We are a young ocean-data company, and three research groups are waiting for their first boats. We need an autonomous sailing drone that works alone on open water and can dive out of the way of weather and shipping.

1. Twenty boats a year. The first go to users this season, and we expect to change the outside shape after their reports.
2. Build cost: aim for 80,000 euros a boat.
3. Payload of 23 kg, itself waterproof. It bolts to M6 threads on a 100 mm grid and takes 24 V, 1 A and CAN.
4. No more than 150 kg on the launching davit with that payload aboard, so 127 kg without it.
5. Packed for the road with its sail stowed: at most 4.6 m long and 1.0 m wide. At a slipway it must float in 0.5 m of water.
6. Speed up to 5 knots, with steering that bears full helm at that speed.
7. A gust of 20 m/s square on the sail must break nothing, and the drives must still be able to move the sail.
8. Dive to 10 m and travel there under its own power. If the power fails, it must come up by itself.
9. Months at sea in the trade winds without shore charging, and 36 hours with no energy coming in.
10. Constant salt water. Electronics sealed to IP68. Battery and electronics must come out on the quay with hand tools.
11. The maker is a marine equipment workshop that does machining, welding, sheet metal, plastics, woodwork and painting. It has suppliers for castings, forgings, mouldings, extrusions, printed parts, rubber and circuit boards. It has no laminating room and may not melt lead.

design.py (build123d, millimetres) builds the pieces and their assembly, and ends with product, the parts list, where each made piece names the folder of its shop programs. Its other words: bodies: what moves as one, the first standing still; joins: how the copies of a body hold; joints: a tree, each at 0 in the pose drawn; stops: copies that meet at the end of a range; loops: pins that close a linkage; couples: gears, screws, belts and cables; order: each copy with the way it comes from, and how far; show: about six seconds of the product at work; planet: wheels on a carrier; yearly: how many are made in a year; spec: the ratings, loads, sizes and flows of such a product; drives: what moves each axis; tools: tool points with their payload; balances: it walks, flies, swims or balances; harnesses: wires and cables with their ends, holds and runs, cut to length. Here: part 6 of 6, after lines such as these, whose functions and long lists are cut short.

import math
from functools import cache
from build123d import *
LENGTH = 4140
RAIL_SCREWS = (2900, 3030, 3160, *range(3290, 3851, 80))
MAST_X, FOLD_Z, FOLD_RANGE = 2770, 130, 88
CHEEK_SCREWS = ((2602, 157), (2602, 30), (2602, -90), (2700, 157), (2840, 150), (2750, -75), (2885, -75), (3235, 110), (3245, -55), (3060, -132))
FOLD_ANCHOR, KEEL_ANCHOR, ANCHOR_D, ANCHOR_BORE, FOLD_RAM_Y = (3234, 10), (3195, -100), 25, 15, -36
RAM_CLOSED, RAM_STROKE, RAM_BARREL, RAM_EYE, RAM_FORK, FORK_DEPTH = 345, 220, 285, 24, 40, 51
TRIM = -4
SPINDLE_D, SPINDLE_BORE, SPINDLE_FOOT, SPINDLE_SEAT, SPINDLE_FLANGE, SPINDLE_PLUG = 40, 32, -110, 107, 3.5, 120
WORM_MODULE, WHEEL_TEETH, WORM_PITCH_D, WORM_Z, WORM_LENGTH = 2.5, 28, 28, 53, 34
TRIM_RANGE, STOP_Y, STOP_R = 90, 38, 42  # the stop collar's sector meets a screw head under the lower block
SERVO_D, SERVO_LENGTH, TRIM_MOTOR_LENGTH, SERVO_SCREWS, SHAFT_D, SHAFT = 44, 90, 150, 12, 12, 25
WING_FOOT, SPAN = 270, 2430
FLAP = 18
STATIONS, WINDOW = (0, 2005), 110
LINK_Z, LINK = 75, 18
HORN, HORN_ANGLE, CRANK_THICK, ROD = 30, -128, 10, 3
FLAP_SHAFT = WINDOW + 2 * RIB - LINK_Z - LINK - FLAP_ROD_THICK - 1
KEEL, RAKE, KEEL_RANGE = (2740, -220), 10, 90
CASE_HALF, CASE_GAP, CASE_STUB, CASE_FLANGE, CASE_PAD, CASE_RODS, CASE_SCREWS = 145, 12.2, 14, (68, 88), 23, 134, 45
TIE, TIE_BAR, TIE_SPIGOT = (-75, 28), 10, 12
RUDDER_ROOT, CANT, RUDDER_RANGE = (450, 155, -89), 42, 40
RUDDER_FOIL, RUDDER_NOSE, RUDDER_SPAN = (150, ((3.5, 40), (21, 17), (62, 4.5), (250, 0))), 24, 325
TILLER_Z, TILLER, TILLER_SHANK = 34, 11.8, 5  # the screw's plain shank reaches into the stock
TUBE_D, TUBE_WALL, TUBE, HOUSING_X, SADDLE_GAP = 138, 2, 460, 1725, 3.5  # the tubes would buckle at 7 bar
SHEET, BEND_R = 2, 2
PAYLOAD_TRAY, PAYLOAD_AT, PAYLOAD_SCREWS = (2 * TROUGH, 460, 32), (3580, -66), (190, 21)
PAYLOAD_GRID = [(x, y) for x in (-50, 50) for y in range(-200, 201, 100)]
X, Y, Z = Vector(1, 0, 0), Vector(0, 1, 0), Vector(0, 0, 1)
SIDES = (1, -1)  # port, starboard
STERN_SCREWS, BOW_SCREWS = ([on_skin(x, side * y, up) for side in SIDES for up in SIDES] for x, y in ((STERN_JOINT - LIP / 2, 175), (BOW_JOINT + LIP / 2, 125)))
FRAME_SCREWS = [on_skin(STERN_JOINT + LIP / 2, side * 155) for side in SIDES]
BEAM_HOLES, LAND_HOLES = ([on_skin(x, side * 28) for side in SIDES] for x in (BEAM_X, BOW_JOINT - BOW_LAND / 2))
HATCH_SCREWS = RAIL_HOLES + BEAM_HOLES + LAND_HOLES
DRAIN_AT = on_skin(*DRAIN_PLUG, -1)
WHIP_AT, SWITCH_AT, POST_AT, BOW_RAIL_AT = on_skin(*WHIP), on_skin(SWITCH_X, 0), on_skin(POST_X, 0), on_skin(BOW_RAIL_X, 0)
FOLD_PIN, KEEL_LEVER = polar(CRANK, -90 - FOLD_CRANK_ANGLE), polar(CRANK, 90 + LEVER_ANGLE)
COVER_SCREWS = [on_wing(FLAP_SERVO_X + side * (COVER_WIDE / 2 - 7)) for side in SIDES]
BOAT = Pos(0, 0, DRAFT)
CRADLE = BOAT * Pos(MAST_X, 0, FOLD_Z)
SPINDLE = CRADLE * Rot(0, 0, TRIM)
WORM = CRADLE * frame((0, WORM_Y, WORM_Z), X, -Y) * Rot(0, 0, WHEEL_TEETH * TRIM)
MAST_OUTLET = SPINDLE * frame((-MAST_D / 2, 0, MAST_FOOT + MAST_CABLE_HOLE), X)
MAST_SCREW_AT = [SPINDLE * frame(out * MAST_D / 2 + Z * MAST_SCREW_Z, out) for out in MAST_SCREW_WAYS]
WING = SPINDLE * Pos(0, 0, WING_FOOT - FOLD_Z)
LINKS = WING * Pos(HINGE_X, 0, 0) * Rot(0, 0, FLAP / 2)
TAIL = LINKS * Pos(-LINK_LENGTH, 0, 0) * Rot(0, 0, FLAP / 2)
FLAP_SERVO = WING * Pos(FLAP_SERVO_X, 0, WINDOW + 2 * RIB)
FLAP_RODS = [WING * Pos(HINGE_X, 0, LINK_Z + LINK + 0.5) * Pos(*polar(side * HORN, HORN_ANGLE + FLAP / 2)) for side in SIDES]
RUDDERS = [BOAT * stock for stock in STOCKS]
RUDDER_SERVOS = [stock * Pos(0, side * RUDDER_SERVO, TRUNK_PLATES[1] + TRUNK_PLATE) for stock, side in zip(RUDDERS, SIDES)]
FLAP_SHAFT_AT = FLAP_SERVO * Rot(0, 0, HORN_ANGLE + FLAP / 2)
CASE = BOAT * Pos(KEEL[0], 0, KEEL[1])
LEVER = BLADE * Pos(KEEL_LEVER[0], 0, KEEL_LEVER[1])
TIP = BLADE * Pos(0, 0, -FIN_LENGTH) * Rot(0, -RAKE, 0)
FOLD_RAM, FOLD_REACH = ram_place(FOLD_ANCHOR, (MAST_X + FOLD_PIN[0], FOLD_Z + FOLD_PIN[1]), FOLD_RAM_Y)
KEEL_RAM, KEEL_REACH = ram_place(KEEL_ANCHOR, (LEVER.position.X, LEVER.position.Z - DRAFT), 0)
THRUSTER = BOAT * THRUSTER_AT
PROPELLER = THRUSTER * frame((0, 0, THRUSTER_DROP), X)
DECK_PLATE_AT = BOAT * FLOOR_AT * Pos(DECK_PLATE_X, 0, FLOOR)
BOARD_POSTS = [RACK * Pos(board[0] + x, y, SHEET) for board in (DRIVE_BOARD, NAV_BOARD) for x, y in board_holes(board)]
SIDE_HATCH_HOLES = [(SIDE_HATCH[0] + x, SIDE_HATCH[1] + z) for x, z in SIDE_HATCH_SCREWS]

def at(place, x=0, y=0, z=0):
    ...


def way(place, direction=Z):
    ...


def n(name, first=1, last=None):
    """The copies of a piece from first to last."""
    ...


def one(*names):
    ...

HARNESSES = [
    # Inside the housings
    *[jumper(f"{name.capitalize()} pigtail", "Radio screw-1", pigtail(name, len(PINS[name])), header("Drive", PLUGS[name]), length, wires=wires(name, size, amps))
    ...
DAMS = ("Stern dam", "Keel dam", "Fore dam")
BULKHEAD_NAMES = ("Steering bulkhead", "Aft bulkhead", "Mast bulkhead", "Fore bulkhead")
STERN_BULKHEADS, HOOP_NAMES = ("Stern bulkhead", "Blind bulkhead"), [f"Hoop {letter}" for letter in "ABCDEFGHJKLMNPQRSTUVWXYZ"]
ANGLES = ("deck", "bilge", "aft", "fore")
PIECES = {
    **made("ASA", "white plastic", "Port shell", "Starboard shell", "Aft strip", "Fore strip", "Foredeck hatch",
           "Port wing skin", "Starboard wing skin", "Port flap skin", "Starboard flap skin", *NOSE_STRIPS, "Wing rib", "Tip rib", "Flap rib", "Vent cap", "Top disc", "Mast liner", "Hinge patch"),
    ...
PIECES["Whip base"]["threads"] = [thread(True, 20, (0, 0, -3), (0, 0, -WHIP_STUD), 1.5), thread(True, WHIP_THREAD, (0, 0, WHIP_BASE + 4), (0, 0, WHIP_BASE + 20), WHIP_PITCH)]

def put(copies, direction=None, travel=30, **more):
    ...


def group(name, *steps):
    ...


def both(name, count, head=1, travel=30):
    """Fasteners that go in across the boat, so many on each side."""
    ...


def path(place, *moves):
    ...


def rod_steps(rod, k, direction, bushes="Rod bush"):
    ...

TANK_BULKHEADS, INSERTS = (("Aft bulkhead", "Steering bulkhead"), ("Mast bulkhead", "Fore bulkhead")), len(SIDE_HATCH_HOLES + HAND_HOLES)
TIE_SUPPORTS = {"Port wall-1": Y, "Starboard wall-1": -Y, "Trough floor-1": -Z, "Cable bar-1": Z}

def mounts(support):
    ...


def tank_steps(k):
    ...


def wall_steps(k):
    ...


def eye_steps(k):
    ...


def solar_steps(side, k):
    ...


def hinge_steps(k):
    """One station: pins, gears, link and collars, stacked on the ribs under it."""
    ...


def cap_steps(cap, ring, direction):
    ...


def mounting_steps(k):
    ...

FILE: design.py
ORDER = [
    group("cradle",
          put("Upper block-1"), put("Mast bush-1", Z), put("Cradle dowel-1", Y), put("Cradle dowel-3", -Y),
          group("starboard plate", put("Starboard cradle plate-1"), put("Anode-3", Y), put("Anode screw-3", Y)), put("@starboard plate", -Y),
          group("lower bearing", put("Lower block-1"), put("Mast bush-2", -Z), put("Cradle dowel-2", Y), put("Cradle dowel-4", -Y),
                put(one("Encoder reader", "Encoder ring"), Z), put(n("Reader screw", 1, 2), Z), put("Stop screw-1", -Z)),
          put("@lower bearing", Y), put(n("Cradle screw", 6, 9), -Y),
          group("clutch", put("Worm wheel-1"), put("Tolerance ring-1", Z, 35)), put("@clutch", X, 80), put(n("Collar", 1, 2), X, 80),
          put("Spindle-1", Z, 230), put("Spindle grommet-1", Z), put("Stop collar-1", -Z, 15),
          put(["Hub screw-1", "Hub screw-3", "Hub screw-5", "Ring set screw-1"], way(SPINDLE, X), 20), put(["Hub screw-2", "Hub screw-4", "Hub screw-6"], way(SPINDLE, -X), 20),
          group("worm drive", put("Worm bearer-1"), put("Worm bush-1", X), put(one("Trim motor", "Trim motor shaft"), -X), put(n("Motor screw", 1, 4), X),
                put("Worm-1", X), put("Worm pin-1", way(WORM, -Y))),
          put("@worm drive", path=[[0, 8, 0], [-100, 0, 0]]),
          group("worm bearing", put("Worm bearer-2"), put("Worm bush-2", -X)), put("@worm bearing", X),
          put(n("Bearer screw", 1, 2), -X), put(n("Bearer screw", 3, 4), X),
          put(one("Crank pin", "Cable bar"), Y), put("Crank pin washer-2", -Y), put(["Cradle screw-10", "Crank pin screw-2"], -Y), put(mounts("Cable bar-1"), Y, 60),
          put(one("Ram barrel", "Ram rod"), Y, 130), put("Crank sleeve-1", Y, 80),
          put("Port cradle plate-1", Y), put("Crank pin washer-1", Y), put(n("Cradle screw", 1, 5) + one("Crank pin screw"), Y)),
    group("keel",
          put("Keel fin-1"), *both("Keel bush", 1), *both("Tip bush", 1), put("Lever bush-1", Y),
          put(["Ram barrel-2", "Ram rod-2"], Z, 50), put("Ram pin-1", Y, 70), put("Ram pin washer-1", -Y), put("Ram pin nut-1", -Y),
          *both("Keel case", 1), put("Keel pin-1", -Y, 90), put("Keel pin washer-1", Y), put("Keel pin nut-1", Y), *both("Anode", 1), *both("Anode screw", 1)),
    put("Cheek-2"), put(["Fold bush-2", *n("Anchor flange", 3, 4)], Y), put(n("Anchor dowel", 5, 8) + n("Anchor screw", 9, 16), Y), put(n("Anchor bar", 1, 2), Y),
    put(["Short ram sleeve-1", "Keel ram sleeve-2"], Y, 150), put("@keel", Y, 150), put("@cradle", Y, 150), put(["Long ram sleeve-1", "Keel ram sleeve-1"], Y, 110),
    group("port cheek", put("Cheek-1"), put(one("Power pack", "Fold bush") + n("Anchor flange", 1, 2), -Y), put(n("Anchor dowel", 1, 4) + n("Pack screw", 1, 4) + n("Anchor screw", 1, 8), -Y)),
    put("@port cheek", Y, 100), *[put(n("Trunnion", k), path=[[0, -24.5 * SIDES[k - 1], 0], [90, 0, 0], [0, 0, 200]]) for k in (2, 1)],
    *[put(n("Trunnion screw", 4 * k - 3, 4 * k), path=[[0, -16 * SIDES[k - 1], 0], [90, 0, 0], [0, 0, 200]]) for k in (1, 2)],
    put(n("Anchor set screw", 1, 2), path=[[-60, 0, 0], [0, -15, 0], [0, 0, -200]]), put(n("Anchor set screw", 3, 4), X, 20),
    *both("Case seal", 4), *both("Case screw", 2), put(n("Case rod", 1, 2), Y, 190), *both("Case nut", 2),
    group("starboard wall", put("Starboard wall-1"), put("Starboard hatch rail-1", Y), put(["Trunnion cover-1", *mounts("Starboard wall-1")], -Y),
          put(n("Ballast pump", 1, 2), -Y), put(n("Pump washer", 1, 8), Y), put(n("Pump screw", 1, 8) + n("Strainer", 1, 2) + n("Dump outlet", 1, 2) + one("Hull valve"), Y),
          put(n("Dump valve", 1, 2) + n("Blank plug", 4, 5) + one("Hull valve nut"), -Y),
          put(["Tank gauge-1", "Blank plug-3"], -X), put(["Tank gauge-2", "Blank plug-2"], X),
          put("Solar charger-1", -Y), put(n("Charger washer", 1, 2), Y), put(n("Charger screw", 1, 2), Y), *wall_steps(2)),
    put("@starboard wall", -Y, 60),
    group("floor", put("Trough floor-1"), put(n("Floor float", 1, 2) + mounts("Trough floor-1"), -Z), put("Deck plate-1", Z)), put("@floor", Y), put(one(*DAMS), Y), put("Hatch beam-1", Y),
    group("payload tray", put("Payload tray-1"), put(n("Clinch nut", 1, len(PAYLOAD_GRID)), -Z), put("Tray float-1", -Z)), put("@payload tray", Y),
    put("Pack gasket-1", Y),
    group("port wall", put("Port wall-1"), put("Hull pump-1", Y), put("Sea port nut-1", -Y), put("Port hatch rail-1", -Y), put(["Cable hood-1", *mounts("Port wall-1")], Y), put("Hood gland-1", -X),
          put(n("Deck socket", 2) + one("Head coupler", "Coax coupler", "Depth port"), -Y), put([*n("Socket nut", 1, 2), "Coupler nut-1", "Fitting nut-5"], Y), put("Sealing cap-1", -Y), *wall_steps(1)),
    put("@port wall", Y, 60), *both("Cheek washer", len(CHEEK_SCREWS)), *both("Cheek screw", len(CHEEK_SCREWS)), *both("Payload screw", 2), *both("Payload nut", 2, -1),
    *[put(one(f"Port {seam} angle", f"Starboard {seam} angle"), Z if seam == "deck" else -Z) for seam in ANGLES],
    group("bottom", put("Aft strip-1"), put(one("Thruster", "Propeller"), way(THRUSTER)), put("Thruster pad-1", way(THRUSTER, -Z)), put(n("Thruster screw", 1, 2), way(THRUSTER, -Z)),
          put("Drain plug-1", way(DRAIN_AT)), put("Drain nut-1", way(DRAIN_AT, -Z))),
    put("Stern frame-1", -X), put("Bow frame-1", X), put("Nose float-1", X), put("@bottom", -Z, 60), put("Fore strip-1", -Z, 20),
    put("Stern bulkhead-1", Y), put("Blind bulkhead-1", -Y), put(one("Servo grommet", "Coax grommet"), X), *both("Bow float", 1),
    group("electronics", *cap_steps("Socket cap-1", 3, -X),
          put(n("Power socket", 1, 2) + n("Pump socket", 1, 3) + n("Signal socket", 1, 2) + n("Coax socket", 1, 2) + one("Battery socket", "Bow socket", "Depth sensor"), X),
          put("Board tray-1", -X), put(n("Tray screw", 1, 2), -X), put("Tray disc-1", -X), put(n("Tray disc screw", 1, 2), X), put(n("Tray disc nut", 1, 2), -X),
          put(n("Standoff", 1, len(BOARD_POSTS)), Z), put(n("Standoff nut", 1, len(BOARD_POSTS)), -Z),
          put(one("Drive board", "Navigation board", "Radio"), Z), put(n("Board screw", 1, len(BOARD_POSTS)), Z),
          put(n("Radio screw", 1, 2), -Z), put("Housing tube-1", -X, TUBE),
          group("port end cap", *cap_steps("Blank cap-1", 1, X)), put("@port end cap", -X), *mounting_steps(1)),
    group("battery", put("Housing tube-2"), group("starboard end cap", *cap_steps("Blank cap-2", 5, X)), put("@starboard end cap", -X), put("Battery pad-1", X, TUBE), put("Battery-1", X, TUBE),
          group("battery cap", *cap_steps("Battery cap-1", 7, -X), put(["Battery socket-2", "Signal socket-3"], X)), put("@battery cap", X), *mounting_steps(2)),
    put("@battery", path=[[0, 144.5, 0], [0, 0, 300]]), put("@electronics", path=[[0, -20, 0], [14, 0, 0], [0, -122.8, 0], [0, 0, 300]]), *both("Hatch screw", len(SIDE_HATCH_HOLES), -1),
    group("foredeck", put("Foredeck hatch-1"), put(one("Whip pad", "Post pad"), -Z), put("Deck gasket-1", way(WHIP_AT)),
          put("Whip base-1", way(WHIP_AT)), put("Deck nut-1", way(WHIP_AT, -Z)), put("Whip-1", way(WHIP_AT)),
          put("Deck gasket-2", way(SWITCH_AT)), put("Stop switch-1", way(SWITCH_AT)), put("Deck nut-2", way(SWITCH_AT, -Z)), put("Magnet key-1", way(SWITCH_AT)),
          put("Post gasket-1", Z), put("Post foot-1", Z), put(n("Post screw", 1, 3), way(POST_AT, -Z)), put("Post-1", Z),
          group("head", put("Lower disc-1"), put("Snorkel-1", Z), put("Spray drain-1", -Z), put("Head gasket-1", Z), put("Sensor head-1", Z), put(n("Cage rod", 1, 4), Z), put(n("Lower disc screw", 1, 6), -Z),
                group("roof", put("Top disc-1"), put("Beacon-1", -Z), put(n("Beacon screw", 1, 2), Z)), put("@roof", Z), put(n("Top disc screw", 1, 4), Z)),
          put("@head", Z),
          group("bow rail", put("Bow rail-1"), *(put(n(name, 1, 2), way(BOW_RAIL_AT, -Z)) for name in ("Rail nut", "Rail washer", "Rail seal"))),
          put("@bow rail", way(BOW_RAIL_AT)), put(n("Rail nut", 3, 4), way(BOW_RAIL_AT, -Z))),
    *[put(n("Deck insert", k), way(place)) for k, place in enumerate(HATCH_SCREWS, 1)],
    put("Deck seal-1", Z), put("@foredeck", Z, 60), *[put(n("Deck screw", k), way(place)) for k, place in enumerate(HATCH_SCREWS, 1)],
    group("wing", put("Mast-1"), put("Mast liner-1", -Z, SPINDLE_PLUG + 10), put("Mast grommet-1", way(MAST_OUTLET, -Z)), put("Wing hinge rib-1", Z, SPAN), put("Flap hinge rib-1", -Z),
          put("Flap spar-1", Z), put("Spar plug-1", -Z), put("Spar plug-2", Z), *hinge_steps(1),
          group("flap drive", put("Servo rib-1"), put(one("Flap servo", "Flap servo shaft"), Z), put(n("Flap servo screw", 1, 4), -Z), put("Flap crank-1", -Z), put("Crank set screw-3", way(FLAP_SHAFT_AT, Y)),
                *rod_steps("Flap rod-1", 1, -Z, "Flap rod bush"), *rod_steps("Flap rod-2", 2, -Z, "Flap rod bush"), put(n("Flap rod screw", 1, 2), -Z)),
          put("@flap drive", Z, SPAN), put(n("Flap rod screw", 3, 4), Z, 12), put(["Flap hinge rib-2", "Servo rib-2"], Z, SPAN),
          *[put(rib_copy, Z, SPAN) for rib_copy in (*n("Wing rib", 1, 4), *n("Flap rib", 1, 3), "Wing hinge rib-2", "Flap hinge rib-3", "Flap nose strip-1")], *hinge_steps(2),
          *[put(rib_copy, Z, 400) for rib_copy in ("Wing hinge rib-3", "Flap hinge rib-4", "Tip rib-1", "Flap rib-4")],
          put(one("Mast plug", "Vent cap"), Z), put("Wing nose strip-1", way(WING, X)), put("Flap tip strip-1", Z, 400),
          put("Port wing skin-1", way(WING, Y), 60), put("Starboard wing skin-1", way(WING, -Y), 60), put("Hinge patch-1", way(WING, Y)), put("Hinge patch-2", way(WING, -Y)),
          put("Servo cover-1", way(WING, Y)), *[put(n("Cover screw", 2 * k - 1, 2 * k), way(WING * place)) for k, place in enumerate(COVER_SCREWS, 1)],
          put("Port flap skin-1", way(TAIL, Y), 60), put("Starboard flap skin-1", path=path(TAIL, Y * -25, X * -60))),
    put("@wing", Z, SPINDLE_PLUG + 10), *[put(n(name, k), way(place), 20) for k, place in enumerate(MAST_SCREW_AT, 1) for name in ("Screw bush", "Mast screw")],
    put("Wind sensor-1", Z, 160),
    put("Deck plate lid-1", way(DECK_PLATE_AT)), *[step for k in range(1, 5) for step in tank_steps(k)], *both("Side float", 1, travel=100),
    *[put([f"{name}-{k}" for name in HOOP_NAMES], Y * side, 300) for k, side in enumerate(SIDES, 1)],
    group("port shell", put("Port shell-1"), *solar_steps("Port", 1), *eye_steps(1), *eye_steps(2)), put("@port shell", Y, 300),
    group("starboard shell", put("Starboard shell-1"), *solar_steps("Starboard", 2), *eye_steps(3), *eye_steps(4)), put("@starboard shell", -Y, 300),
    *[step for k in (1, 2) for step in (
        group(f"rudder {k}", put(n("Rudder", k)), put(n("Rudder stock", k), way(RUDDERS[k - 1]), 110), put(n("Rudder dowel", 2 * k - 1, 2 * k), X, 50)),
        put(f"@rudder {k}", way(RUDDERS[k - 1], -Z), 80))],
    # The hand holes lie beside the tillers.
    *[put(n("Tiller screw", k), path=[[-60, 0, 0], [0, 0, 55], [-25, 0, 0], [0, -128 * side, 0], [0, 0, 120]]) for k, side in enumerate(SIDES, 1)],
    *both("Steering cover", 1, -1), put(n("Hatch screw", 2 * INSERTS - 7, 2 * INSERTS - 4), -Y), put(n("Hatch screw", 2 * INSERTS - 3, 2 * INSERTS), Y),
    group("stern cap", put("Stern cap-1"), put("Vent plate-1", -Y), put("Antenna puck-1", Z), put("Deck nut-3", path=[[0, 0, -55], [100, 0, 0]])),
    put("@stern cap", -X), put("Bow cap-1", X), *[put(n("Cap screw", k), way(place)) for k, place in enumerate(STERN_SCREWS + BOW_SCREWS + FRAME_SCREWS, 1)],
    group("bulb", put("Hanger-1"), put("Tie boss-1", Y), put("Hanger block-1", -Y), put("Hanger-2", -Y), *both("Bulb half", 1), put(n("Bulb bolt", 1, 2), -Y, 140), put(n("Bulb nut", 1, 2), Y),
          put("Anode-4", Y), put("Anode-5", -Y), *both("Bulb anode screw", 1)),
    put("@bulb", -Z, 80), put("Bulb pin-1", -Y, 60), put("Bulb pin washer-1", Y), put("Bulb pin nut-1", Y),
    *rod_steps("Tie bar-1", 1, Y, "Tie bush"), put(n("Tie screw", 1, 2), Y, 40), put("Run plug-1", Y, 50),
]


def hinge(name, on, moves, place, axis=Z, travel=None):
    return {"name": name, "type": "hinge", "on": on, "moves": moves, "at": at(place), "axis": way(place, axis), **({"range": list(travel)} if travel else {})}


def ram_joints(name, place, reach):
    return [hinge(f"{name} ram swing", "hull", f"{name} barrel", BOAT * place, Y),
            {"name": f"{name} ram", "type": "slide", "on": f"{name} barrel", "moves": f"{name} piston", "at": at(BOAT * place, z=RAM_BARREL - 10), "axis": way(place),
             "range": [round(RAM_CLOSED - reach, 1), round(RAM_CLOSED + RAM_STROKE - reach, 1)]}]


def loop(a, b, place, axis=Z):
    return {"between": [a, b], "at": at(place), "axis": way(place, axis)}


def crank_body(k):
    return [f"{name}-{k}" for name in ("Servo shaft", "Servo crank", "Crank set screw", "Rod screw")]


def pin_collars(first):
    return [f"{name}-{first + k}" for name in ("Set collar", "Collar set screw") for k in (0, 1, 4, 5)]


HELM = list(enumerate(("port", "starboard"), 1))
UNDER_CRANK = Pos(HORN, 0, -SHAFT - 2)
FLAP_ROD_NAMES = ("flap rod", "second flap rod")
INSERT_SEATS = [seat for seat in one("Port hatch rail", "Starboard hatch rail") for _ in RAIL_SCREWS] + one("Hatch beam") * len(BEAM_HOLES) + one("Bow frame") * len(LAND_HOLES)

product = {
    "name": "Sailing and diving surface drone",
    "yearly": 20,
    "pieces": PIECES,
    "bodies": {
        "hull": ["Port wall-1"],
        "cradle": one("Port cradle plate", "Starboard cradle plate", "Upper block", "Lower block", "Crank pin", "Crank sleeve", "Cable bar", "Trim motor", "Encoder reader", "Stop screw")
        + n("Anode", 3) + n("Anode screw", 3) + n("Crank pin washer", 1, 2)
        + n("Trunnion", 1, 2) + n("Trunnion screw", 1, 8) + n("Mast bush", 1, 2) + n("Cradle dowel", 1, 4) + n("Cradle screw", 1, 10) + n("Crank pin screw", 1, 2) + n("Worm bearer", 1, 2)
        + n("Bearer screw", 1, 4) + n("Worm bush", 1, 2) + n("Motor screw", 1, 4) + n("Reader screw", 1, 2) + mounts("Cable bar-1"),
        "fold barrel": ["Ram barrel-1"], "fold piston": ["Ram rod-1"],
        "worm": one("Worm", "Trim motor shaft", "Worm pin"),
        "wing": one("Spindle", "Spindle grommet", "Worm wheel", "Tolerance ring", "Encoder ring", "Ring set screw", "Mast", "Port wing skin", "Starboard wing skin", "Servo cover", "Tip rib",
                    "Mast plug", "Mast grommet", "Wind sensor", "Vent cap", "Stop collar", "Wing nose strip", "Mast liner")
        + n("Collar", 1, 2) + n("Hub screw", 1, 6) + n("Mast screw", 1, 4) + n("Screw bush", 1, 4) + n("Wing hinge rib", 1, 3) + n("Wing rib", 1, 4) + n("Hinge patch", 1, 2)
        + one("Flap servo", "Foot gear", "Hinge gear") + n("Flap servo screw", 1, 4) + n("Hinge pin", 1, 2) + n("Gear dowel", 1, 4) + n("Servo rib", 1, 2) + n("Cover screw", 1, 4) + pin_collars(1),
        "foot link": ["Foot link-1", *n("Flap rod screw", 3, 4), *n("Link bush", 1, 4)],
        "upper link": ["Upper link-1", *n("Link bush", 5, 8)],
        "flap": one("Flap spar", "Port flap skin", "Starboard flap skin", "Flap nose strip", "Flap tip strip") + n("Spar plug", 1, 2) + n("Flap hinge rib", 1, 4) + n("Flap rib", 1, 4)
        + n("Hinge pin", 3, 4) + n("Foot gear", 2) + n("Hinge gear", 2) + n("Gear dowel", 5, 8) + pin_collars(3),
        "flap crank": one("Flap servo shaft", "Flap crank") + n("Crank set screw", 3) + n("Flap rod screw", 1, 2),
        **{name: n("Flap rod", k) + n("Flap rod bush", 2 * k - 1, 2 * k) for k, name in enumerate(FLAP_ROD_NAMES, 1)},
        "fin": ["Keel fin-1", "Lever bush-1", *n("Keel bush", 1, 2), *n("Tip bush", 1, 2)],
        "keel barrel": ["Ram barrel-2"], "keel piston": ["Ram rod-2", "Ram pin-1", "Ram pin washer-1", "Ram pin nut-1"],
        "bulb": one("Hanger block", "Bulb pin", "Bulb pin washer", "Bulb pin nut", "Tie boss") + n("Anode", 4, 5) + n("Bulb anode screw", 1, 2)
        + n("Tie screw", 2) + n("Hanger", 1, 2) + n("Bulb half", 1, 2) + n("Bulb bolt", 1, 2) + n("Bulb nut", 1, 2),
        "tie bar": ["Tie bar-1", *n("Tie bush", 1, 2)],
        **{f"{side} rudder": [f"{name}-{k}" for name in ("Rudder", "Rudder stock", "Tiller", "Tiller screw", "Stock sleeve")] + n("Rudder dowel", 2 * k - 1, 2 * k) + n("Rod screw", k + 2) for k, side in HELM},
        **{f"{side} crank": crank_body(k) for k, side in HELM},
        **{f"{side} rod": n("Rudder rod", k) + n("Rod bush", 2 * k - 1, 2 * k) for k, side in HELM},
        "propeller": ["Propeller-1"],
    },
    "joins": [
        # Hull and wing are bonded in a jig with gap-filling methacrylate, which leaves a fillet in each seam.
        *[[f"{side.title()} wall-1", other, "glue"] for k, side in HELM for other in (
            *one(f"{side.title()} shell", f"{side.title()} hatch rail", "Trough floor", "Aft strip", "Fore strip", "Stern frame", "Bow frame", *DAMS, "Hatch beam", STERN_BULKHEADS[k - 1]),
            *(f"{side.title()} {seam} angle-1" for seam in ANGLES), *n("Eye knee", 2 * k - 1, 2 * k),
            *(f"{name}-{k}" for name in (*BULKHEAD_NAMES, "Bow float", "Cheek", "Vent box", "Wall strap", "Seam strap", "Trunk doubler")))],
        *[[*one(f"{side.title()} {a}", b), "glue"] for _, side in HELM for a, b in (("aft angle", "Aft strip"), ("fore angle", "Fore strip"), ("hatch rail", "Hatch beam"))],
        *[[*one(a, b), "glue"] for a, b in (("Hatch beam", "Fore dam"), ("Deck seal", "Foredeck hatch"), ("Cable hood", "Port wall"), ("Trunnion cover", "Starboard wall"),
                                            ("Deck plate", "Trough floor"), ("Pack gasket", "Power pack"))],
        *[[f"{size} tank pad-{k}", f"{name}-{(k - 1) % 2 + 1}", "glue"] for k in range(1, 5) for size, name in zip(("Large", "Small"), TANK_BULKHEADS[k > 2])],
        *[[copy, "Payload tray-1", "press"] for copy in n("Clinch nut", 1, len(PAYLOAD_GRID))],
        *[[*one(a, b), "glue"] for a, others in (("Trough floor", DAMS[:2]), ("Aft strip", (*DAMS[:2], "Thruster pad")), ("Fore strip", ("Fore dam", "Bow frame")),
                                                 ("Foredeck hatch", ("Whip pad", "Post pad")), ("Bow frame", ("Nose float",))) for b in others],
        ["Tray float-1", "Payload tray-1", "glue"], ["Battery pad-1", "Blank cap-2", "glue"],
        ["Thruster-1", "Aft strip-1", "glue"],  # a bed of sealant round lead and screws, which is cut to change it
        ["Tie boss-1", "Hanger-1", "weld"],
        *[["Tolerance ring-1", other, "press"] for other in one("Worm wheel", "Spindle")],  # a slip clutch against wave strikes
        *[[f"{side.title()} shell-1", other, "glue"] for k, side in HELM for other in (
            *one("Aft strip", "Fore strip", "Stern frame", "Bow frame", STERN_BULKHEADS[k - 1], f"{side.title()} deck angle", f"{side.title()} bilge angle"),
            *n("Eye knee", 2 * k - 1, 2 * k), *(f"{name}-{k}" for name in (*BULKHEAD_NAMES, *HOOP_NAMES)))],
        *[[*one(f"{side.title()} solar laminate", f"{side.title()} shell"), "glue"] for _, side in HELM],  # elastic adhesive over the whole back, which also seals round the stud
        *[[f"Side float-{k}", f"{name}-{k}", "glue"] for k in (1, 2) for name in ("Aft bulkhead", "Mast bulkhead")],
        *[[block, "Trough floor-1", "glue"] for block in n("Floor float", 1, 2)],
        *[[mount, support, "glue"] for support in TIE_SUPPORTS for mount in mounts(support)],
        *[[copy, f"{rod}-{k}", "press"] for rod, name in (("Rudder rod", "Rod bush"), ("Flap rod", "Flap rod bush")) for k in (1, 2) for copy in n(name, 2 * k - 1, 2 * k)],
        *[[copy, "Tie bar-1", "press"] for copy in n("Tie bush", 1, 2)],
        ["Spindle grommet-1", "Spindle-1", "press"], ["Mast grommet-1", "Mast-1", "press"], *[[copy, "Flap spar-1", "glue"] for copy in n("Spar plug", 1, 2)],
        # Only the ribs at the foot are bonded to mast and spar. The others slide on them, as the skins grow by 5 mm more in 30 K.
        *[[rib_copy, spar, "glue"] for spar, ribs in (("Mast-1", ["Wing hinge rib-1", *n("Servo rib", 1, 2)]), ("Flap spar-1", n("Flap hinge rib", 1, 2))) for rib_copy in ribs],
        *[[rib_copy, other, "glue"] for rib_copy in (*n("Wing hinge rib", 1, 3), *n("Wing rib", 1, 4), *n("Servo rib", 1, 2), *one("Tip rib", "Wing nose strip")) for other in one("Port wing skin", "Starboard wing skin")],
        *[[rib_copy, other, "glue"] for rib_copy in (*n("Flap hinge rib", 1, 4), *n("Flap rib", 1, 4), *one("Flap nose strip", "Flap tip strip")) for other in one("Port flap skin", "Starboard flap skin")],
        *[[*one(a, b), "glue"] for a, b in (("Port wing skin", "Starboard wing skin"), ("Port flap skin", "Starboard flap skin"), ("Mast plug", "Mast"), ("Mast liner", "Mast"),
                                            ("Vent cap", "Tip rib"), ("Vent plate", "Stern cap"), ("Post", "Post foot"), ("Post", "Lower disc"))],
        *[[f"Hinge patch-{k}", f"{side.title()} wing skin-1", "glue"] for k, side in HELM],
        *[[f"Rudder stock-{k}", f"Rudder-{k}", "glue"] for k in (1, 2)],
        *[[copy, f"Anchor bar-{k}", "press"] for k, pair in enumerate((one("Long ram sleeve", "Short ram sleeve"), n("Keel ram sleeve", 1, 2)), 1) for copy in pair],
        *[[f"{name}-{k}", f"Ballast tank-{k}", "weld"] for name in ("Tank barb", "Tank neck") for k in range(1, 5)],  # spin welded

        *[[f"Hatch insert-{k}", "Port wall-1" if k <= INSERTS else "Starboard wall-1", "press"] for k in range(1, 2 * INSERTS + 1)],  # melted in
        *[[f"Deck insert-{k}", seat, "press"] for k, seat in enumerate(INSERT_SEATS, 1)],  # melted in
        *[[f"Fold bush-{k}", f"Cheek-{k}", "press"] for k in (1, 2)],
        *[[copy, "Upper block-1", "press"] for copy in ("Mast bush-1", "Cradle dowel-1", "Cradle dowel-3")],
        *[[copy, "Lower block-1", "press"] for copy in ("Mast bush-2", "Cradle dowel-2", "Cradle dowel-4")],
        *[[f"Worm bush-{k}", f"Worm bearer-{k}", "press"] for k in (1, 2)],
        *[[copy, "Keel fin-1", "press"] for copy in n("Keel bush", 1, 2) + n("Tip bush", 1, 2) + one("Lever bush")],
        ["Worm pin-1", "Worm-1", "press"], *[[f"Anchor dowel-{k}", f"Anchor flange-{(k + 1) // 2}", "press"] for k in range(1, 9)],
        *[[f"Link bush-{k}", "Foot link-1" if k <= 4 else "Upper link-1", "press"] for k in range(1, 9)],
        *[[f"Stock bush-{k}", f"Rudder trunk-{(k + 1) // 2}", "press"] for k in range(1, 5)],
        *[[f"Rudder dowel-{k}", f"Rudder stock-{(k + 1) // 2}", "press"] for k in range(1, 5)],
        *[[copy, seat, "press"] for k, seat in enumerate(("Wing hinge rib-1", "Wing hinge rib-2", "Flap hinge rib-1", "Flap hinge rib-3"), 1) for copy in n("Gear dowel", 2 * k - 1, 2 * k)],
    ],
    "joints": [
        # The controller centres the wing and folds the flap back before it lowers them into the trough.
        hinge("fold", "hull", "cradle", CRADLE, -Y, (0, FOLD_RANGE)),
        hinge("trim", "cradle", "wing", SPINDLE, Z, (-TRIM_RANGE - TRIM, TRIM_RANGE - TRIM)),
        hinge("worm", "cradle", "worm", WORM),
        # The flap turns twice as far as its links: 30 degrees to port, and 184 to starboard to stow.
        hinge("flap", "wing", "foot link", LINKS * Pos(0, 0, LINK_Z + LINK / 2), Z, (-15 - FLAP / 2, 92 - FLAP / 2)),
        hinge("flap roll", "foot link", "flap", TAIL * Pos(0, 0, LINK_Z + LINK / 2)),
        hinge("upper link", "wing", "upper link", LINKS * Pos(0, 0, STATIONS[1] + LINK_Z + LINK / 2)),
        hinge("flap servo", "wing", "flap crank", FLAP_SERVO),
        *[hinge(name, "flap crank", name, FLAP_SHAFT_AT * Pos(side * HORN, 0, -FLAP_SHAFT - 3)) for name, side in zip(FLAP_ROD_NAMES, SIDES)],
        *ram_joints("fold", FOLD_RAM, FOLD_REACH),
        hinge("keel", "hull", "fin", CASE, Y, (-RAKE, KEEL_RANGE - RAKE)),
        hinge("bulb", "fin", "bulb", TIP, Y),
        hinge("tie bar", "hull", "tie bar", CASE * Pos(TIE[0], CASE_GAP + CASE_STUB + 6, TIE[1]), Y),
        *ram_joints("keel", KEEL_RAM, KEEL_REACH),
        *[joint for k, side in HELM for joint in (
            hinge(f"{side} rudder", "hull", f"{side} rudder", RUDDERS[k - 1] * Pos(0, 0, TILLER_Z), Z, (-RUDDER_RANGE, RUDDER_RANGE)),
            hinge(f"{side} servo", "hull", f"{side} crank", RUDDER_SERVOS[k - 1]),
            hinge(f"{side} rod", f"{side} crank", f"{side} rod", RUDDER_SERVOS[k - 1] * UNDER_CRANK))],
        hinge("propeller", "hull", "propeller", PROPELLER),
    ],
    "loops": [
        loop("fold piston", "cradle", CRADLE * Pos(FOLD_PIN[0], FOLD_RAM_Y, FOLD_PIN[1]), Y),
        loop("keel piston", "fin", LEVER, Y),
        loop("tie bar", "bulb", TIP * Pos(TIE[0], CASE_GAP + CASE_STUB + 6, TIE[1]), Y),
        *[loop(name, "foot link", place) for name, place in zip(FLAP_ROD_NAMES, FLAP_RODS)],
        loop("upper link", "flap", TAIL * Pos(0, 0, STATIONS[1] + LINK_Z + LINK / 2)),
        *[loop(f"{side} rod", f"{side} rudder", RUDDERS[k - 1] * Pos(HORN, 0, TILLER_Z - 2)) for k, side in HELM],
    ],
    "couples": [
        {"follows": "worm", "drive": "trim", "ratio": WHEEL_TEETH, "between": ["Worm-1", "Worm wheel-1"]},
        {"follows": "flap roll", "drive": "flap", "ratio": 1, "between": ["Foot gear-2", "Foot gear-1"], "planet": True},
    ],
    "stops": [{"joint": "trim", "at": side * TRIM_RANGE - TRIM, "between": ["Stop collar-1", "Stop screw-1"]} for side in SIDES],
    # A gust of 20 m/s square to the wing asks 528 N m of the fold, 82 N m of the trim and 59 N m of the flap (73 as it swings through to stow).
    # At 90 bar the rams pull 5.4 kN. The fold's arm is 118 mm upright and 88 mm at least, the keel's 102 mm or more.
    # Their brakes are the load-holding valves
    # Trim: teeth, thrust flange and journals pass 0.22 of the motor's work, so 14 N m x 28 give 86, and the worm locks itself.
    "drives": [
        {"joint": "fold", "by": ["Ram barrel-1", "Ram rod-1"], "rated": 470, "peak": 630, "speed": 3, "brake": True},
        {"joint": "trim", "by": ["Trim motor-1", "Trim motor shaft-1"], "rated": 86, "peak": 108, "speed": 10},
        {"joint": "flap", "by": ["Flap servo-1", "Flap servo shaft-1"], "rated": 60, "peak": 90, "speed": 30, "brake": True},
        {"joint": "keel", "by": ["Ram barrel-2", "Ram rod-2"], "rated": 470, "peak": 550, "speed": 3, "brake": True},
        *[{"joint": f"{side} rudder", "by": [f"Servo-{k}", f"Servo shaft-{k}"], "rated": 15, "peak": 25, "speed": 30} for k, side in HELM],
        {"joint": "propeller", "by": ["Thruster-1", "Propeller-1"], "rated": 0.55, "peak": 0.8, "speed": 18000},
    ],
    "tools": [{"on": "Payload tray-1", "at": at(BOAT, PAYLOAD_AT[0], 0, PAYLOAD_AT[1] + SHEET), "payload_kg": 23}],
    "balances": True,
    "harnesses": HARNESSES,
    "order": ORDER,
    "show": [
        {"move": {"trim": -45, "flap": 4, "port rudder": 25, "starboard rudder": 25}, "seconds": 1},
        {"move": {"trim": 50, "flap": -22, "port rudder": -25, "starboard rudder": -25}, "seconds": 1.5},
        {"move": {"trim": -8 - TRIM, "flap": 91 - FLAP / 2, "port rudder": 0, "starboard rudder": 0}, "seconds": 1},
        {"move": {"fold": FOLD_RANGE, "keel": KEEL_RANGE - RAKE}, "seconds": 2},
        {"move": {"propeller": 1440, "port rudder": 15, "starboard rudder": -15}, "seconds": 1, "steady": True},
    ],
    # IP68 is that of the two housings and of each wet unit, and the housings bear their 2 bar from outside
    "spec": {"size": [LENGTH, None, None], "grams": 127000, "volts": 24, "ip": 68,
             "loads": [*[{"in": copy, "bar": 2.5} for copy in n("Ballast tank", 1, 4)],
                       *[{"in": copy, "bar": 2} for copy in n("Housing tube", 1, 2) + n("Blank cap", 1, 2) + one("Battery cap", "Socket cap")],
                       {"on": "Mast-1", "newtons": 390, "way": [0, 1, 0], "at": at(WING, z=SPAN / 2)},  # a gust of 20 m/s
                       {"on": "Rudder-1", "newtons": 160, "way": way(RUDDERS[0], Y), "at": at(RUDDERS[0], z=-RUDDER_SPAN / 2)},  # full helm at 5 knots
                       {"on": "Payload tray-1", "newtons": 230, "way": [0, 0, -1], "at": at(BOAT, PAYLOAD_AT[0], 0, PAYLOAD_AT[1] + SHEET)}]},
}
